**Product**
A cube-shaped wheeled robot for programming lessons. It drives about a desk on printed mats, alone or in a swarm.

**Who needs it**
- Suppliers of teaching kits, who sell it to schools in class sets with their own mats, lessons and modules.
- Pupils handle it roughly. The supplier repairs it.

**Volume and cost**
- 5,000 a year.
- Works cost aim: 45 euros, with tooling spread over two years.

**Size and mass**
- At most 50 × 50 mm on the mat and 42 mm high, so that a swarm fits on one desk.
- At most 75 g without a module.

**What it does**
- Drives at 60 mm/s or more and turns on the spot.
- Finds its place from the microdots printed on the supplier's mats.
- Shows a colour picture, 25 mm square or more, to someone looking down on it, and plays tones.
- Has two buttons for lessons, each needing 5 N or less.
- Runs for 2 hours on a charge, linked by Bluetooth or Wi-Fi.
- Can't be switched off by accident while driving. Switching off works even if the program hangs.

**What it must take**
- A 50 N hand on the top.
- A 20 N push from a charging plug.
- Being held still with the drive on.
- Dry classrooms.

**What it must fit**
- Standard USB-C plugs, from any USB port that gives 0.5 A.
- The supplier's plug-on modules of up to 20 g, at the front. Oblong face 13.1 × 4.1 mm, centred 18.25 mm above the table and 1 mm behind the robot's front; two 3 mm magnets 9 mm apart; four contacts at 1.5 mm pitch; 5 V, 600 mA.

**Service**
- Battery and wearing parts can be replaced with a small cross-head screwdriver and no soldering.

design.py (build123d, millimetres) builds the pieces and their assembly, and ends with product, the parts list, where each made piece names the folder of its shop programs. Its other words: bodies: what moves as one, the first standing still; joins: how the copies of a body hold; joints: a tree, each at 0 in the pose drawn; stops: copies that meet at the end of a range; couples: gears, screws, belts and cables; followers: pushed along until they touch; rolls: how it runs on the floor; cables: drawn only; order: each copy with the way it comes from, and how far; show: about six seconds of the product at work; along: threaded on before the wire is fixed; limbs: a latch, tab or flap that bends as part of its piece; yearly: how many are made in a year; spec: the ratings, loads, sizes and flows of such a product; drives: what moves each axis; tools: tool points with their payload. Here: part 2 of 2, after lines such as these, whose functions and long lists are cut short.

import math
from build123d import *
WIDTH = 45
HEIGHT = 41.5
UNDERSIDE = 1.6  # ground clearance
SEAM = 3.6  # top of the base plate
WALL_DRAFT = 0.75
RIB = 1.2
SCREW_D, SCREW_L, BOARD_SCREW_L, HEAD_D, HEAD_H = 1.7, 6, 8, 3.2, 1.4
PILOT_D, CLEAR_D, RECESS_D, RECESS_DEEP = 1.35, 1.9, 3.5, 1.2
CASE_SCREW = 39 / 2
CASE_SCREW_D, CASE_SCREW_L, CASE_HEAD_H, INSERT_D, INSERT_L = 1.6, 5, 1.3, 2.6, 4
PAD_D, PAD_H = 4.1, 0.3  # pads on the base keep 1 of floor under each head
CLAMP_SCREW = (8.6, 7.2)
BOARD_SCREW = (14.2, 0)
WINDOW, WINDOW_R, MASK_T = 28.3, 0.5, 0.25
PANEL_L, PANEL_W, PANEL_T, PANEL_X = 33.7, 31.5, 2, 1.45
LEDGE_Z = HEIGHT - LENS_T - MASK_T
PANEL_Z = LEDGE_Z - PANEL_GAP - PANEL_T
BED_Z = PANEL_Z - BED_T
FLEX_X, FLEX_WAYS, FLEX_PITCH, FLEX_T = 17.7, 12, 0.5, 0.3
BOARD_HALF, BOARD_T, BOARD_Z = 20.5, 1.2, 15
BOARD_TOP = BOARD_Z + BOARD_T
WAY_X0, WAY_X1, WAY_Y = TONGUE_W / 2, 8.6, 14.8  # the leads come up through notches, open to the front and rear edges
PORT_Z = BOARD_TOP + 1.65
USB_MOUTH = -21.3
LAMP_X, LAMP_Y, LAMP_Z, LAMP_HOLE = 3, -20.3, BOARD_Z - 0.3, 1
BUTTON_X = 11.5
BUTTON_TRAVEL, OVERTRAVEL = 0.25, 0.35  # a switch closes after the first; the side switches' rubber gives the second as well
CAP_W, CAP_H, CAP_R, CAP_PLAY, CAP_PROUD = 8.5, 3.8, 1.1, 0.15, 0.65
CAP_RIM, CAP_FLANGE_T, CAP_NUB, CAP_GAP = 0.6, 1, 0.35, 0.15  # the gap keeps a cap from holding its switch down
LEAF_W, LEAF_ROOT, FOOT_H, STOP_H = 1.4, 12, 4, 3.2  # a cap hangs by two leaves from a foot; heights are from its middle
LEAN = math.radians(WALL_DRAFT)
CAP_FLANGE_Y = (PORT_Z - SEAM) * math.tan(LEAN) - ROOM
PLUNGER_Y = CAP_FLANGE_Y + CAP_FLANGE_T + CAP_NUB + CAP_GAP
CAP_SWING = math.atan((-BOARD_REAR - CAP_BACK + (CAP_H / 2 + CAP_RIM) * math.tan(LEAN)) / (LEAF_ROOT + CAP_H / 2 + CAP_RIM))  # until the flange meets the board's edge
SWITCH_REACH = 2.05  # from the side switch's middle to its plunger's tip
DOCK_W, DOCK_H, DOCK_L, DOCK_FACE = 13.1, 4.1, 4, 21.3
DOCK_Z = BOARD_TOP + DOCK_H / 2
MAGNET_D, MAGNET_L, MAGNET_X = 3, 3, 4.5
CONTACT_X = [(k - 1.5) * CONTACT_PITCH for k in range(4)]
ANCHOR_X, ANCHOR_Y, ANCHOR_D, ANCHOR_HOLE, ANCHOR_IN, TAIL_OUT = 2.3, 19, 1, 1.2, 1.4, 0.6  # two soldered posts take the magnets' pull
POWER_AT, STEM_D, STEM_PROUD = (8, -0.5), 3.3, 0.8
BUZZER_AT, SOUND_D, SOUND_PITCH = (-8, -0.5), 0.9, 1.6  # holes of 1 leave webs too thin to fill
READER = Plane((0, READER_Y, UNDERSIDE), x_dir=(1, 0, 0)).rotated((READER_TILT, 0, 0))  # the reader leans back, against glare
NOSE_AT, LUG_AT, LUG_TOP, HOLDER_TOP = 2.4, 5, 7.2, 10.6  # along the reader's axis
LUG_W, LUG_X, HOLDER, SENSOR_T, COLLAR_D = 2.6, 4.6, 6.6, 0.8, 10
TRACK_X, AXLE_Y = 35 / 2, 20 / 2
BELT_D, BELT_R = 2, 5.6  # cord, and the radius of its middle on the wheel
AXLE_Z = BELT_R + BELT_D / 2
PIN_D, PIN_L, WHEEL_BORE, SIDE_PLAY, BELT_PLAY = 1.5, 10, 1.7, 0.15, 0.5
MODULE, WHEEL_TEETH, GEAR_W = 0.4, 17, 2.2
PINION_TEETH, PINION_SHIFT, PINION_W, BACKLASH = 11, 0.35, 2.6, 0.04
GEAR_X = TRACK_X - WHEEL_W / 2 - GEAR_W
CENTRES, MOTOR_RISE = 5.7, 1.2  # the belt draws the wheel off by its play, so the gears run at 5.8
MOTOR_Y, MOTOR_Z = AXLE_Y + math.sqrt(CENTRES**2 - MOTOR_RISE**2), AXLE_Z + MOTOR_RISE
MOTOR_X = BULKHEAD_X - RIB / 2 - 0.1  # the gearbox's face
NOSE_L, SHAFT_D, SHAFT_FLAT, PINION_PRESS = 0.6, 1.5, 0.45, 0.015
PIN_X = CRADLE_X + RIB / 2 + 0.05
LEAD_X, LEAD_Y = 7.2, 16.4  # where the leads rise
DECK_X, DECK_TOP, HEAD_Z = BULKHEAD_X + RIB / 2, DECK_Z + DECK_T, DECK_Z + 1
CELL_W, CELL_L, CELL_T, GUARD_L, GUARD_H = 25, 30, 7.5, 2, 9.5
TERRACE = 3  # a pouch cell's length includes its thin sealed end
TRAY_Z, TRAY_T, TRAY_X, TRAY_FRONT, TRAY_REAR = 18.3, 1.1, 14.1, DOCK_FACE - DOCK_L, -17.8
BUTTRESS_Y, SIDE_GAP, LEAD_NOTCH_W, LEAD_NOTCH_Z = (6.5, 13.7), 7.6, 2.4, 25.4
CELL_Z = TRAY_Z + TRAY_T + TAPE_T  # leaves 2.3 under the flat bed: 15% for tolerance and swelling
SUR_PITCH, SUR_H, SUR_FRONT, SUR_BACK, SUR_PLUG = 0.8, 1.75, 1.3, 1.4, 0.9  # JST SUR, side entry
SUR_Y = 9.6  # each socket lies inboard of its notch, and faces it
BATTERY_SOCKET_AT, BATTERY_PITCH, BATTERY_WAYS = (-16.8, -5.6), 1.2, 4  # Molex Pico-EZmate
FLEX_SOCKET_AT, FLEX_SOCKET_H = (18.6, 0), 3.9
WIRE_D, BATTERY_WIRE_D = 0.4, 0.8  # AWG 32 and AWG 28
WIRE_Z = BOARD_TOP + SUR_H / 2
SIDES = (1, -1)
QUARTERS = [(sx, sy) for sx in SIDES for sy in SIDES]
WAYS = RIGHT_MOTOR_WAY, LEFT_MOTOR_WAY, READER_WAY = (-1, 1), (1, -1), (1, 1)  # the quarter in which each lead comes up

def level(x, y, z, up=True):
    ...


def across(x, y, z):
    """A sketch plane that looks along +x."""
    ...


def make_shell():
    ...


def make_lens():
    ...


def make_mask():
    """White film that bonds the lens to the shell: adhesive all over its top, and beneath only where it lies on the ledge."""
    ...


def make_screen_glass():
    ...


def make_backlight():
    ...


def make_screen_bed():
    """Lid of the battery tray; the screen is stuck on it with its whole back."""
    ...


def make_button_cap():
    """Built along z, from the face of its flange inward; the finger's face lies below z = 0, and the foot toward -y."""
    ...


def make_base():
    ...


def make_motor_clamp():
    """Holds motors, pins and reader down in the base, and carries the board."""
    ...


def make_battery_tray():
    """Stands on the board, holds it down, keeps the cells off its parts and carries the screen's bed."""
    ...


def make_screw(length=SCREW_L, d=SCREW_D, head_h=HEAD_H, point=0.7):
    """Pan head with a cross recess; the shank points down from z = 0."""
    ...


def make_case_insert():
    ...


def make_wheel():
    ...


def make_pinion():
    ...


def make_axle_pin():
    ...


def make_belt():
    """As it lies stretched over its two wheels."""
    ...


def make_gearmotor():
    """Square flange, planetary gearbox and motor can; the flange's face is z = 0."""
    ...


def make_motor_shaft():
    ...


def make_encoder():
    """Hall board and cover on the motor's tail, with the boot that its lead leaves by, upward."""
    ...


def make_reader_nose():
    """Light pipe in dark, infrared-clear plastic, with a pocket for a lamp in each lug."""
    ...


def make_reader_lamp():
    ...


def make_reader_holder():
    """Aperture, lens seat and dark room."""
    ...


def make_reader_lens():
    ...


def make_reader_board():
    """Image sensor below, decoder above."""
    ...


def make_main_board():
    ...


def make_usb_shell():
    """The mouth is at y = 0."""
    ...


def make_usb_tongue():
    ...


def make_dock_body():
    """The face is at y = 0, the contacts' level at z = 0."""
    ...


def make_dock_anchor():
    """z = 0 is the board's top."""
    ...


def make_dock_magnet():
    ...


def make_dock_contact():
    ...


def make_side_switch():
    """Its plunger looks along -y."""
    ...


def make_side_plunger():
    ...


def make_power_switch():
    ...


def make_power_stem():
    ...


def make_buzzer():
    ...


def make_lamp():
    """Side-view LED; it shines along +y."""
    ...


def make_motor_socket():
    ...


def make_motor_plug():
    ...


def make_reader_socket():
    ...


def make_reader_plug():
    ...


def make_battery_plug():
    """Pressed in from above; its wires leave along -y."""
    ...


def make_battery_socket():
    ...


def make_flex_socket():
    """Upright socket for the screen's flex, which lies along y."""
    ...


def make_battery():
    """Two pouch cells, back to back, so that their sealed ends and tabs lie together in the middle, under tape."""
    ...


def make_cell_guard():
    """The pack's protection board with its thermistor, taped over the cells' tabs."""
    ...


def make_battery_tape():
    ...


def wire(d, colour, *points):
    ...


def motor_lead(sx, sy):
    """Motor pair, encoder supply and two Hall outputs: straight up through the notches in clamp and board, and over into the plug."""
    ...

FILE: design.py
def reader_lead():
    """Supply and serial line: from the edge of the reader's board across the clamp's deck, round the end of its notch, and back into the plug."""
    z, plug = DECK_TOP + WIRE_D / 2, SUR_Y + SUR_FRONT + SUR_PLUG
    r = (WIRE_Z - z) / 2
    for k, colour in enumerate(("red", "white", "yellow", "black")):
        side, pin = (1.5 - k) * 1.5 * WIRE_D, LEAD_X + (1.5 - k) * SUR_PITCH
        start, x = READER.from_local_coords((side, HOLDER / 2 + 0.7, HOLDER_TOP + SENSOR_T / 2)), LEAD_X + side
        yield wire(WIRE_D, colour, (start, READER.y_dir), ((side, HOLDER / 2, z), (0, 1, 0)), ((x, WAY_Y, z), (0, 1, 0)), ((x, WAY_Y + r, z + r), (0, 0, 1)),
                   ((x, WAY_Y, WIRE_Z), (0, -1, 0)), ((pin, plug, WIRE_Z), (0, -1, 0)))


def battery_lead():
    """Plus, minus, cell tap and thermistor, from the guard board through the notch in the tray's wall, and down past its foot to the plug."""
    (socket_x, socket_y), y, z, r = BATTERY_SOCKET_AT, -CELL_L / 2, BOARD_TOP + 1, 2.6
    for k, colour in enumerate(("red", "black", "blue", "yellow")):
        pin, turn = socket_x + (k - 1.5) * BATTERY_PITCH, LEAD_NOTCH_Z - 1
        x = pin - k * (BATTERY_PITCH - BATTERY_WIRE_D) + 0.2
        arc = -CELL_W / 2 - 1 - x
        yield wire(BATTERY_WIRE_D, colour, ((-CELL_W / 2, y, turn + arc), (-1, 0, 0)), ((x + arc, y, turn + arc), (-1, 0, 0)), ((x, y, turn), (0, 0, -1)),
                   ((x, y, z + r), (0, 0, -1)), ((x, y + r, z), (0, 1, 0)), ((pin, socket_y - 2.5, z), (0, 1, 0)))


def screen_flex():
    """Hangs in a bow from the screen to its socket, on the chassis' open side."""
    socket_x, mouth = FLEX_SOCKET_AT[0], BOARD_TOP + FLEX_SOCKET_H
    way = [(FLEX_X, PANEL_Z), (FLEX_X, BED_Z), (TRAY_X + 1, (BED_Z + mouth) / 2), (socket_x, mouth + 0.5), (socket_x, mouth - 2.5)]
    for k in range(FLEX_WAYS):
        y = FLEX_SOCKET_AT[1] + (k - (FLEX_WAYS - 1) / 2) * FLEX_PITCH
        yield wire(FLEX_T, "#c47a1c", *[((x, y, z), (0, 0, -1)) for x, z in way])


# ---------------------------------------------------------------- assembly
def on_board(x, y):
    return Pos(x, y, BOARD_TOP)


def beside_way(sx, sy):
    return on_board(sx * LEAD_X, sy * SUR_Y) * Rot(0, 0, 0 if sy > 0 else 180)


def under_board(x, y):
    return level(x, y, BOARD_Z, False).location


if __name__ == "__main__":
    tracks = [Rot(0, 0, 0), Rot(0, 0, 180)]  # the left drive is the right one turned half round
    to_motor = (0, MOTOR_Y - AXLE_Y, MOTOR_RISE)
    on_axle = lambda x, y: Plane((x, y, AXLE_Z), x_dir=to_motor, z_dir=(1, 0, 0)).location
    on_shaft = lambda x: Plane((x, MOTOR_Y, MOTOR_Z), x_dir=to_motor, z_dir=(1, 0, 0)).location
    motor_at = across(MOTOR_X, MOTOR_Y, MOTOR_Z).location
    reader_at = READER.location
    switch_y = PLUNGER_Y + SWITCH_REACH
    cell_y = GUARD_L / 2
    cap, wheel, pin, belt, pinion, screw = make_button_cap(), make_wheel(), make_axle_pin(), make_belt(), make_pinion(), make_screw()
    long_screw, case_screw = make_screw(BOARD_SCREW_L), make_screw(CASE_SCREW_L, CASE_SCREW_D, CASE_HEAD_H, 0.15)
    insert, anchor = make_case_insert(), make_dock_anchor()
    motor, shaft, encoder, socket, plug = make_gearmotor(), make_motor_shaft(), make_encoder(), make_motor_socket(), make_motor_plug()
    switch, plunger, lamp, ir_lamp, magnet, contact = make_side_switch(), make_side_plunger(), make_lamp(), make_reader_lamp(), make_dock_magnet(), make_dock_contact()
    assembly = Compound(children=[
        Pos() * make_base(),  # Base-1
        Pos() * make_shell(),  # Shell-1
        Pos() * make_motor_clamp(),  # Motor clamp-1
        Pos() * make_battery_tray(),  # Battery tray-1
        Pos() * make_screen_bed(),  # Screen bed-1
        Pos(0, 0, LEDGE_Z + MASK_T) * make_lens(),  # Lens-1
        Pos(0, 0, LEDGE_Z) * make_mask(),  # Mask-1
        Pos(PANEL_X, 0, PANEL_Z) * make_screen_glass(),  # Screen glass-1
        Pos(PANEL_X, 0, PANEL_Z) * make_backlight(),  # Backlight-1
        *[Pos(s * BUTTON_X, CAP_FLANGE_Y, PORT_Z) * Rot(-90 - WALL_DRAFT, 0, 0) * cap for s in (-1, 1)],  # Button cap
        *[side * on_axle(GEAR_X, s * AXLE_Y) * wheel for side in tracks for s in SIDES],  # Wheel
        *[side * on_axle(PIN_X, s * AXLE_Y) * pin for side in tracks for s in SIDES],  # Axle pin
        *[side * Pos(TRACK_X, 0, AXLE_Z) * belt for side in tracks],  # Belt
        *[side * motor_at * motor for side in tracks],  # Gearmotor
        *[side * motor_at * encoder for side in tracks],  # Encoder
        *[side * on_shaft(MOTOR_X) * shaft for side in tracks],  # Motor shaft
        *[side * on_shaft(MOTOR_X + NOSE_L + 0.1) * pinion for side in tracks],  # Pinion
        reader_at * make_reader_nose(),  # Reader nose-1
        *[reader_at * Pos(s * 2.7, 0, LUG_TOP - 1.6) * ir_lamp for s in SIDES],  # Reader lamp
        reader_at * make_reader_holder(),  # Reader holder-1
        reader_at * Pos(0, 0, LUG_TOP + 0.5) * make_reader_lens(),  # Reader lens-1
        reader_at * make_reader_board(),  # Reader board-1
        Pos(0, 0, BOARD_Z) * make_main_board(),  # Main board-1
        on_board(0, USB_MOUTH) * make_usb_shell(),  # USB socket-1
        on_board(0, USB_MOUTH) * make_usb_tongue(),  # USB tongue-1
        Pos(0, DOCK_FACE, DOCK_Z) * make_dock_body(),  # Module connector-1
        *[Pos(s * MAGNET_X, DOCK_FACE, DOCK_Z) * magnet for s in SIDES],  # Connector magnet
        *[Pos(x, DOCK_FACE, DOCK_Z) * contact for x in CONTACT_X],  # Connector contact
        *[on_board(s * ANCHOR_X, ANCHOR_Y) * anchor for s in SIDES],  # Connector anchor
        *[on_board(s * BUTTON_X, switch_y) * switch for s in (-1, 1)],  # Side switch
        *[on_board(s * BUTTON_X, switch_y) * plunger for s in (-1, 1)],  # Side plunger
        under_board(*POWER_AT) * make_power_switch(),  # Power switch-1
        under_board(*POWER_AT) * make_power_stem(),  # Power button-1
        under_board(*BUZZER_AT) * make_buzzer(),  # Buzzer-1
        under_board(-LAMP_X, LAMP_Y) * lamp,  # Red LED-1
        under_board(LAMP_X, LAMP_Y) * lamp,  # Green LED-1
        *[beside_way(*way) * socket for way in (RIGHT_MOTOR_WAY, LEFT_MOTOR_WAY)],  # Motor socket
        *[beside_way(*way) * plug for way in (RIGHT_MOTOR_WAY, LEFT_MOTOR_WAY)],  # Motor plug
        beside_way(*READER_WAY) * make_reader_socket(),  # Reader socket-1
        beside_way(*READER_WAY) * make_reader_plug(),  # Reader plug-1
        on_board(*BATTERY_SOCKET_AT) * make_battery_socket(),  # Battery socket-1
        on_board(*BATTERY_SOCKET_AT) * make_battery_plug(),  # Battery plug-1
        on_board(*FLEX_SOCKET_AT) * make_flex_socket(),  # Flex socket-1
        Pos(0, cell_y + TERRACE / 2, TRAY_Z + TRAY_T) * make_battery_tape(),  # Battery tape-1
        Pos(0, cell_y, CELL_Z) * make_battery(),  # Battery-1
        Pos(0, -CELL_L / 2, CELL_Z + CELL_T) * make_cell_guard(),  # Cell guard-1
        *[Pos(sx * CASE_SCREW, sy * CASE_SCREW, UNDERSIDE + RECESS_DEEP) * Rot(180, 0, 0) * case_screw for sx, sy in QUARTERS],  # Case screw
        *[Pos(sx * CASE_SCREW, sy * CASE_SCREW, SEAM + PAD_H) * Rot(180, 0, 0) * insert for sx, sy in QUARTERS],  # Case insert
        *[side * Pos(*CLAMP_SCREW, HEAD_Z) * screw for side in tracks],  # Clamp screw
        *[side * Pos(*BOARD_SCREW, BOARD_TOP + RIB) * long_screw for side in tracks],  # Board screw
    ])

# ---------------------------------------------------------------- product
BLUE, PALE = "#2f8ad6 plastic", "#dcdcd8 plastic"
GEARMOTOR = "DC gear motor 8 mm, planetary 120:1, 6 V 0.3 A, 270 rpm, 7 mN m, with knurled D shaft and two-channel Hall encoder"
SCREEN = "TFT display 1.54 inch 240 x 240, ST7789, 3.3 V 0.2 W, with 12-way flex and adhesive back"
DOT_READER = "optical microdot position sensor module, 3.3 V 0.1 W, serial output"
USB = "USB-C socket, 16 pins, short shell 6.5, 5 V 3 A"
DOCK = "magnetic connector, 4 poles at 1.5 mm, 5 V 1 A, right angle, with two solder posts"
SIDE_SWITCH = "tactile switch, side push, 4.5 x 3.4 x 3.3, 2.6 N, rubber plunger with overtravel, spring return"
POWER_SWITCH = "tactile switch 6 x 6 x 14, surface mount, 1.6 N, spring return"
BATTERY = "lithium polymer battery 2S 7.4 V 550 mAh, with protection, cell tap and 10k thermistor"
SCREW = {"bought": f"TAPPING {SCREW_D}x{SCREW_L}", "finish": "blackened steel"}
UP, DOWN, LEFT, FRONT = [0, 0, 1], [0, 0, -1], [-1, 0, 0], [0, 1, 0]
CAP_ANGLE, SWITCH_TRAVEL = math.degrees(CAP_SWING), BUTTON_TRAVEL + OVERTRAVEL
RATIO = WHEEL_TEETH / PINION_TEETH
TOP_SPEED = round(math.degrees(70 / BELT_R))  # 70 mm/s over the table
SOLDERED_ON_TOP = ["Side switch-1", "Side switch-2", "Battery socket-1", "Flex socket-1", "Motor socket-1", "Motor socket-2", "Reader socket-1"]
SOLDERED_BELOW = ["Buzzer-1", "Red LED-1", "Green LED-1"]
DOCK_PINS = [*[f"Connector contact-{k}" for k in (1, 2, 3, 4)], "Connector anchor-1", "Connector anchor-2"]
INSERTS = [f"Case insert-{k}" for k in (1, 2, 3, 4)]
BUTTONS = (("A", 1, -1), ("B", 2, 1))  # name, copy, side


def drive_joints(name, s):
    hinge = lambda joint, body, at: {"name": f"{name} {joint}", "type": "hinge", "on": "chassis", "moves": f"{name} {body}", "at": at, "axis": LEFT}
    return [hinge("track", "drive wheel", [s * TRACK_X, s * AXLE_Y, AXLE_Z]), hinge("idler", "idler wheel", [s * TRACK_X, -s * AXLE_Y, AXLE_Z]),
            hinge("motor", "pinion", [s * GEAR_X, s * MOTOR_Y, MOTOR_Z])]


def switch_joint(name, s):
    return {"name": f"switch {name}", "type": "slide", "on": "chassis", "moves": f"plunger {name}", "at": [s * BUTTON_X, PLUNGER_Y, PORT_Z], "axis": FRONT, "range": [0, SWITCH_TRAVEL]}


def button_limb(name, n, s):
    """The cap swings on its leaves. The switch closes at 0.4 of its travel, and the flange is stopped at 0.62, before the switch bottoms at 0.75."""
    root = [s * BUTTON_X, CAP_FLANGE_Y + CAP_FLANGE_T / 2 + LEAF_ROOT * math.tan(LEAN), PORT_Z + LEAF_ROOT]
    return {"name": f"button {name}", "of": f"Button cap-{n}", "box": [[-CAP_W, -LEAF_ROOT, -CAP_H], [CAP_W, CAP_H, CAP_H]], "at": root, "axis": [1, 0, 0], "range": [0, CAP_ANGLE]}


def button_stops(name, n):
    return [{"joint": f"button {name}", "at": CAP_ANGLE, "between": [f"button {name}", "Main board-1"]},
            *[{"joint": f"switch {name}", "at": at, "between": [f"Side plunger-{n}", f"Side switch-{n}"]} for at in (0, SWITCH_TRAVEL)]]


def drive_steps(name, n, s):
    """One wheel at a time goes in, held by its pin; the motor follows, and its pinion turns the free wheel into mesh."""
    steps = []
    for k in (2 * n - 1, 2 * n):
        steps += [{"group": f"wheel {k}", "steps": [{"put": [f"Wheel-{k}"]}, {"put": [f"Axle pin-{k}"], "from": [-s, 0, 0], "travel": 12}]}, {"put": [f"@wheel {k}"], "from": UP, "travel": 16}]
    # The belt is a closed ring: it goes in on the first wheel, and the second draws it out with 1.4 N on the way to its seats
    return [*steps, {"put": [f"Belt-{n}"], "in_place": "wound"},
            {"group": f"{name} motor", "steps": [{"put": [f"Gearmotor-{n}", f"Encoder-{n}", f"Motor shaft-{n}"]}, {"put": [f"Pinion-{n}"], "from": [s, 0, 0], "travel": 6}]},
            {"put": [f"@{name} motor"], "from": UP, "travel": 16}]


product = {
    "name": "Tabletop robot",
    "yearly": 5000,
    "pieces": {
        "Base": {"folder": "base", "material": "ABS", "finish": PALE},
        "Shell": {"folder": "shell", "material": "ABS", "finish": BLUE},
        "Motor clamp": {"folder": "motor_clamp", "material": "ABS", "finish": PALE},
        "Battery tray": {"folder": "battery_tray", "material": "ABS", "finish": PALE},
        "Screen bed": {"folder": "screen_bed", "material": "ABS", "finish": PALE},
        "Button cap": {"folder": "button_cap", "material": "ABS", "finish": PALE},
        "Wheel": {"folder": "wheel", "material": "acetal (POM)", "finish": BLUE},
        "Pinion": {"folder": "pinion", "material": "PA6", "finish": "white plastic"},
        "Lens": {"folder": "lens", "material": "acrylic", "finish": "clear"},
        "Mask": {"folder": "mask", "material": "PET", "finish": PALE},
        "Battery tape": {"folder": "battery_tape", "material": "foam", "finish": "black foam"},
        "Main board": {"folder": "main_board", "material": "FR4", "finish": "#1c4a72 plastic"},  # the finish is blue solder mask
        "Screen glass": {"bought": SCREEN, "material": "glass", "finish": "#0b0b0c plastic", "grams": 2.4},
        "Backlight": {"bought": SCREEN, "material": "PC", "finish": "white plastic", "grams": 1.4},
        "Axle pin": {"bought": f"ISO2338 {PIN_D}x{PIN_L}", "finish": "stainless steel"},
        "Belt": {"bought": "round belt 20.5 x 2, silicone, 60 Shore A", "material": "silicone", "finish": "#e4e0d4 rubber", "grams": 0.26},  # stretched 6%
        "Gearmotor": {"bought": GEARMOTOR, "material": "steel", "finish": "steel", "grams": 3.6},
        "Encoder": {"bought": GEARMOTOR, "material": "PBT-GF30", "finish": "black plastic", "grams": 0.4},
        "Motor shaft": {"bought": GEARMOTOR, "material": "steel", "finish": "steel", "grams": 0.1},
        "Reader nose": {"bought": DOT_READER, "material": "PC", "finish": "#1a1816 plastic", "grams": 0.17},
        "Reader lamp": {"bought": DOT_READER, "material": "PC", "finish": "#7a5a8a plastic", "grams": 0.01},
        "Reader holder": {"bought": DOT_READER, "material": "ABS", "finish": "black plastic", "grams": 0.12},
        "Reader lens": {"bought": DOT_READER, "material": "acrylic", "finish": "clear", "grams": 0.01},
        "Reader board": {"bought": DOT_READER, "material": "FR4", "finish": "green plastic", "grams": 0.15},
        "USB socket": {"bought": USB, "material": "stainless steel 304", "finish": "stainless steel", "grams": 0.5},
        "USB tongue": {"bought": USB, "material": "PA6-GF30", "finish": "black plastic", "grams": 0.15},
        "Module connector": {"bought": DOCK, "material": "PA6-GF30", "finish": "#55555a plastic", "grams": 0.22},
        "Connector magnet": {"bought": DOCK, "material": "neodymium", "finish": "nickel", "grams": 0.16},
        "Connector contact": {"bought": DOCK, "material": "brass C360", "finish": "gold", "grams": 0.02},
        "Connector anchor": {"bought": DOCK, "material": "brass C360", "finish": "tin", "grams": 0.02},
        "Side switch": {"bought": SIDE_SWITCH, "material": "PA6-GF30", "finish": "steel", "grams": 0.08},
        "Side plunger": {"bought": SIDE_SWITCH, "material": "PA6-GF30", "finish": "black plastic", "grams": 0.01},
        "Power switch": {"bought": POWER_SWITCH, "material": "PA6-GF30", "finish": "black plastic", "grams": 0.22},
        "Power button": {"bought": POWER_SWITCH, "material": "PA6-GF30", "finish": "black plastic", "grams": 0.14},
        "Buzzer": {"bought": "passive magnetic buzzer 5 x 5 x 2.5, 3 V 0.1 A", "material": "PBT-GF30", "finish": "black plastic", "grams": 0.2},
        "Red LED": {"bought": "side-view LED 1.6 x 0.6, red, 2 V 20 mA", "material": "PC", "finish": "red plastic", "grams": 0.01},
        "Green LED": {"bought": "side-view LED 1.6 x 0.6, green, 2.1 V 20 mA", "material": "PC", "finish": "green plastic", "grams": 0.01},
        "Motor socket": {"bought": "JST SUR socket SM06B, 6 ways, 0.5 A", "material": "PA6-GF30", "finish": "#efe6cf plastic", "grams": 0.05},
        "Motor plug": {"bought": "JST SUR plug 06SUR, 6 ways, 0.5 A", "material": "PA6-GF30", "finish": "white plastic", "grams": 0.04},
        "Reader socket": {"bought": "JST SUR socket SM04B, 4 ways, 0.5 A", "material": "PA6-GF30", "finish": "#efe6cf plastic", "grams": 0.04},
        "Reader plug": {"bought": "JST SUR plug 04SUR, 4 ways, 0.5 A", "material": "PA6-GF30", "finish": "white plastic", "grams": 0.03},
        "Battery socket": {"bought": "Molex Pico-EZmate socket, 4 ways, 2 A", "material": "PA6-GF30", "finish": "black plastic", "grams": 0.05},
        "Battery plug": {"bought": "Molex Pico-EZmate plug, 4 ways, 2 A", "material": "PA6-GF30", "finish": "white plastic", "grams": 0.04},
        "Flex socket": {"bought": "FPC socket, 12 ways at 0.5 mm, upright", "material": "PA6-GF30", "finish": "#efe6cf plastic", "grams": 0.15},
        "Battery": {"bought": BATTERY, "material": "aluminium laminate", "finish": "aluminium", "grams": 23},
        "Cell guard": {"bought": BATTERY, "material": "FR4", "finish": "#d9a520 plastic", "grams": 0.8},
        "Case screw": {**SCREW, "bought": f"ISO7045 M{CASE_SCREW_D}x{CASE_SCREW_L}"},
        "Case insert": {"bought": f"INSERT M{CASE_SCREW_D}x{INSERT_L}", "finish": "brass"},
        "Clamp screw": SCREW,
        "Board screw": {**SCREW, "bought": f"TAPPING {SCREW_D}x{BOARD_SCREW_L}"},
    },
    "bodies": {
        "chassis": ["Base-1"],
        "right drive wheel": ["Wheel-1"], "right idler wheel": ["Wheel-2"], "right pinion": ["Pinion-1", "Motor shaft-1"],
        "left drive wheel": ["Wheel-3"], "left idler wheel": ["Wheel-4"], "left pinion": ["Pinion-2", "Motor shaft-2"],
        "plunger A": ["Side plunger-1"], "plunger B": ["Side plunger-2"], "power stem": ["Power button-1"],
    },
    "joins": [
        ["Pinion-1", "Motor shaft-1", "press"], ["Pinion-2", "Motor shaft-2", "press"],
        ["Mask-1", "Shell-1", "glue"], ["Lens-1", "Mask-1", "glue"], ["Backlight-1", "Screen bed-1", "glue"],
        ["Button cap-1", "Shell-1", "glue"], ["Button cap-2", "Shell-1", "glue"],  # by the foot only
        *[[copy, "Shell-1", "press"] for copy in INSERTS],  # pressed in hot
        ["Battery tape-1", "Battery tray-1", "glue"], ["Battery-1", "Battery tape-1", "glue"],
        *[[copy, "Main board-1", "solder"] for copy in ("USB socket-1", "Power switch-1", *DOCK_PINS, *SOLDERED_ON_TOP, *SOLDERED_BELOW)],
        # Inside the module connector, as it is sold
        *[[f"Connector magnet-{k}", "Module connector-1", "glue"] for k in (1, 2)], *[[copy, "Module connector-1", "press"] for copy in DOCK_PINS],
        # The plugs hold by their makers' friction locks
        *[[f"{lead} plug-{n}", f"{lead} socket-{n}", "press"] for lead, n in (("Motor", 1), ("Motor", 2), ("Reader", 1), ("Battery", 1))],
    ],
    "joints": [
        *drive_joints("right", 1), *drive_joints("left", -1),
        *[switch_joint(name, s) for name, _, s in BUTTONS],
        {"name": "power button", "type": "slide", "on": "chassis", "moves": "power stem", "at": [*POWER_AT, BOARD_Z - 3], "axis": UP, "range": [0, BUTTON_TRAVEL]},
    ],
    "limbs": [button_limb(*button) for button in BUTTONS],
    "stops": [
        *[stop for name, n, _ in BUTTONS for stop in button_stops(name, n)],
        *[{"joint": "power button", "at": at, "between": ["Power button-1", "Power switch-1"]} for at in (0, BUTTON_TRAVEL)],
    ],
    "followers": [{"joint": f"switch {name}", "between": [f"Side plunger-{n}", f"button {name}"], "toward": -1} for name, n, _ in BUTTONS],
    "couples": [
        {"follows": "right motor", "drive": "right track", "ratio": -RATIO, "between": ["Pinion-1", "Wheel-1"]},
        {"follows": "right idler", "drive": "right track", "between": ["Wheel-2", "Wheel-1"], "belt": "Belt-1"},
        {"follows": "left motor", "drive": "left track", "ratio": -RATIO, "between": ["Pinion-2", "Wheel-3"]},
        {"follows": "left idler", "drive": "left track", "between": ["Wheel-4", "Wheel-3"], "belt": "Belt-2"},
    ],
    # 7 mN m rated and 18 at 0.3 A, times 17/11 at 92%; the belt slips on its wheel before that. The bridge brakes by shorting the motor
    "drives": [{"joint": f"{name} track", "by": [f"Gearmotor-{n}", f"Motor shaft-{n}"], "rated": 0.010, "peak": 0.025, "speed": TOP_SPEED, "brake": False} for name, n in (("right", 1), ("left", 2))],
    "tools": [{"on": "Module connector-1", "at": [0, DOCK_FACE, DOCK_Z], "payload_kg": 0.02}],
    # The belts run on the table, and the wheels only on the belts
    "rolls": {"along": FRONT, "wheels": [["right track", "Wheel-1"], ["right idler", "Wheel-2"], ["left track", "Wheel-3"], ["left idler", "Wheel-4"]]},
    # Rails:  USB 5 V, held to 0.5 A by a resistor -> boost charger, 0.3 A, also while the robot is off -> battery 7.4 V 550 mAh, 1.5 A peak
    #         (battery lead: plus, minus, cell tap, thermistor)
    #         battery -> power switch: holding the underside button for 3 s turns every rail on or off, with no program and on the cable too
    #         stop: as soon as that button is down, it puts both bridges to sleep
    #         power switch -> two DRV8837 bridges, 7.4 V pulsed to a mean of 6 V, 0.3 A a motor -> a resettable fuse each (holds 0.12 A, opens
    #         at a stall) -> motor leads, wires 1 and 6
    #         power switch -> 5 V 0.6 A converter -> resettable fuse -> module connector, which has two signal lines of its own
    #         power switch -> 3.3 V 0.5 A converter -> ESP32, buzzer, encoders (motor leads, wires 2 to 5), reader (reader lead), screen (flex)
    "cables": [*motor_lead(*RIGHT_MOTOR_WAY), *motor_lead(*LEFT_MOTOR_WAY), *reader_lead(), *battery_lead(), *screen_flex()],
    "order": [
        {"put": ["Base-1"]},
        *drive_steps("right", 1, 1), *drive_steps("left", 2, -1),
        {"put": ["Reader nose-1", "Reader lamp-1", "Reader lamp-2", "Reader holder-1", "Reader lens-1", "Reader board-1"], "from": list(READER.z_dir), "travel": 14},
        # The motors' leads lie out over the base's edge; the reader's stands up through the clamp's window, and is then laid forward
        {"put": ["Motor clamp-1"], "from": UP, "travel": 12},
        {"put": ["Clamp screw-1", "Clamp screw-2"], "from": UP, "travel": 12},
        {"group": "board", "steps": [
            {"put": ["Main board-1"]},
            {"put": ["USB socket-1", "USB tongue-1"], "from": UP, "travel": 6},
            {"put": ["Module connector-1", "Connector magnet-1", "Connector magnet-2", *DOCK_PINS], "from": UP, "travel": 6},
            {"put": [*SOLDERED_ON_TOP, "Side plunger-1", "Side plunger-2"], "from": UP, "travel": 6},
            {"put": [*SOLDERED_BELOW, "Power switch-1", "Power button-1"], "from": DOWN, "travel": 6}]},
        {"put": ["@board"], "from": UP, "travel": 18},
        # Each lead is swung up into its notch, and plugged in on top of the seated board
        {"put": ["Motor plug-1", "Reader plug-1"], "path": [[0, 2.2, 0], [0, 0, 10]]},
        {"put": ["Motor plug-2"], "path": [[0, -2.2, 0], [0, 0, 10]]},
        {"put": ["Battery tray-1"], "from": UP, "travel": 10},
        {"put": ["Board screw-1", "Board screw-2"], "from": UP, "travel": 30},
        {"put": ["Battery tape-1"], "from": UP, "travel": 20},
        {"put": ["Battery-1", "Cell guard-1"], "from": UP, "travel": 20},
        {"put": ["Battery plug-1"], "from": UP, "travel": 24},
        {"group": "screen", "steps": [{"put": ["Screen bed-1"]}, {"put": ["Screen glass-1", "Backlight-1"], "from": UP, "travel": 8}]},
        {"put": ["@screen"], "from": UP, "travel": 8},
        # The screen's flex is now plugged in at the open side; the shell has no lead
        {"group": "top", "steps": [
            {"put": ["Shell-1"]},
            {"put": INSERTS, "from": DOWN, "travel": 8},
            {"put": ["Mask-1"], "from": UP, "travel": 6},
            {"put": ["Lens-1"], "from": UP, "travel": 6},
            {"put": ["Button cap-1", "Button cap-2"], "path": [[0, 4, 0], [0, 0, -32]]}]},
        {"put": ["@top"], "from": UP, "travel": 40},
        {"put": [f"Case screw-{k}" for k in (1, 2, 3, 4)], "from": DOWN, "travel": 10},
    ],
    "show": [
        {"move": {"power button": BUTTON_TRAVEL}, "seconds": 0.3}, {"move": {"power button": 0}, "light": True, "seconds": 0.3},
        {"move": {"button A": CAP_ANGLE}, "seconds": 0.3}, {"move": {"button A": 0}, "seconds": 0.3},
        {"move": {"roll": 100}, "seconds": 2},
        {"move": {"button B": CAP_ANGLE}, "seconds": 0.3}, {"move": {"button B": 0}, "seconds": 0.3},
        {"move": {"roll": 0}, "seconds": 2},
    ],
    "spec": {"size": [WIDTH, WIDTH, HEIGHT], "grams": 74, "volts": 7.4, "watts": 1.6, "run_hours": 2,
             "loads": [{"on": "Shell-1", "newtons": 50, "way": DOWN}, {"on": "USB socket-1", "newtons": 20, "way": FRONT}]},  # a hand on the top, and a plug going in
}
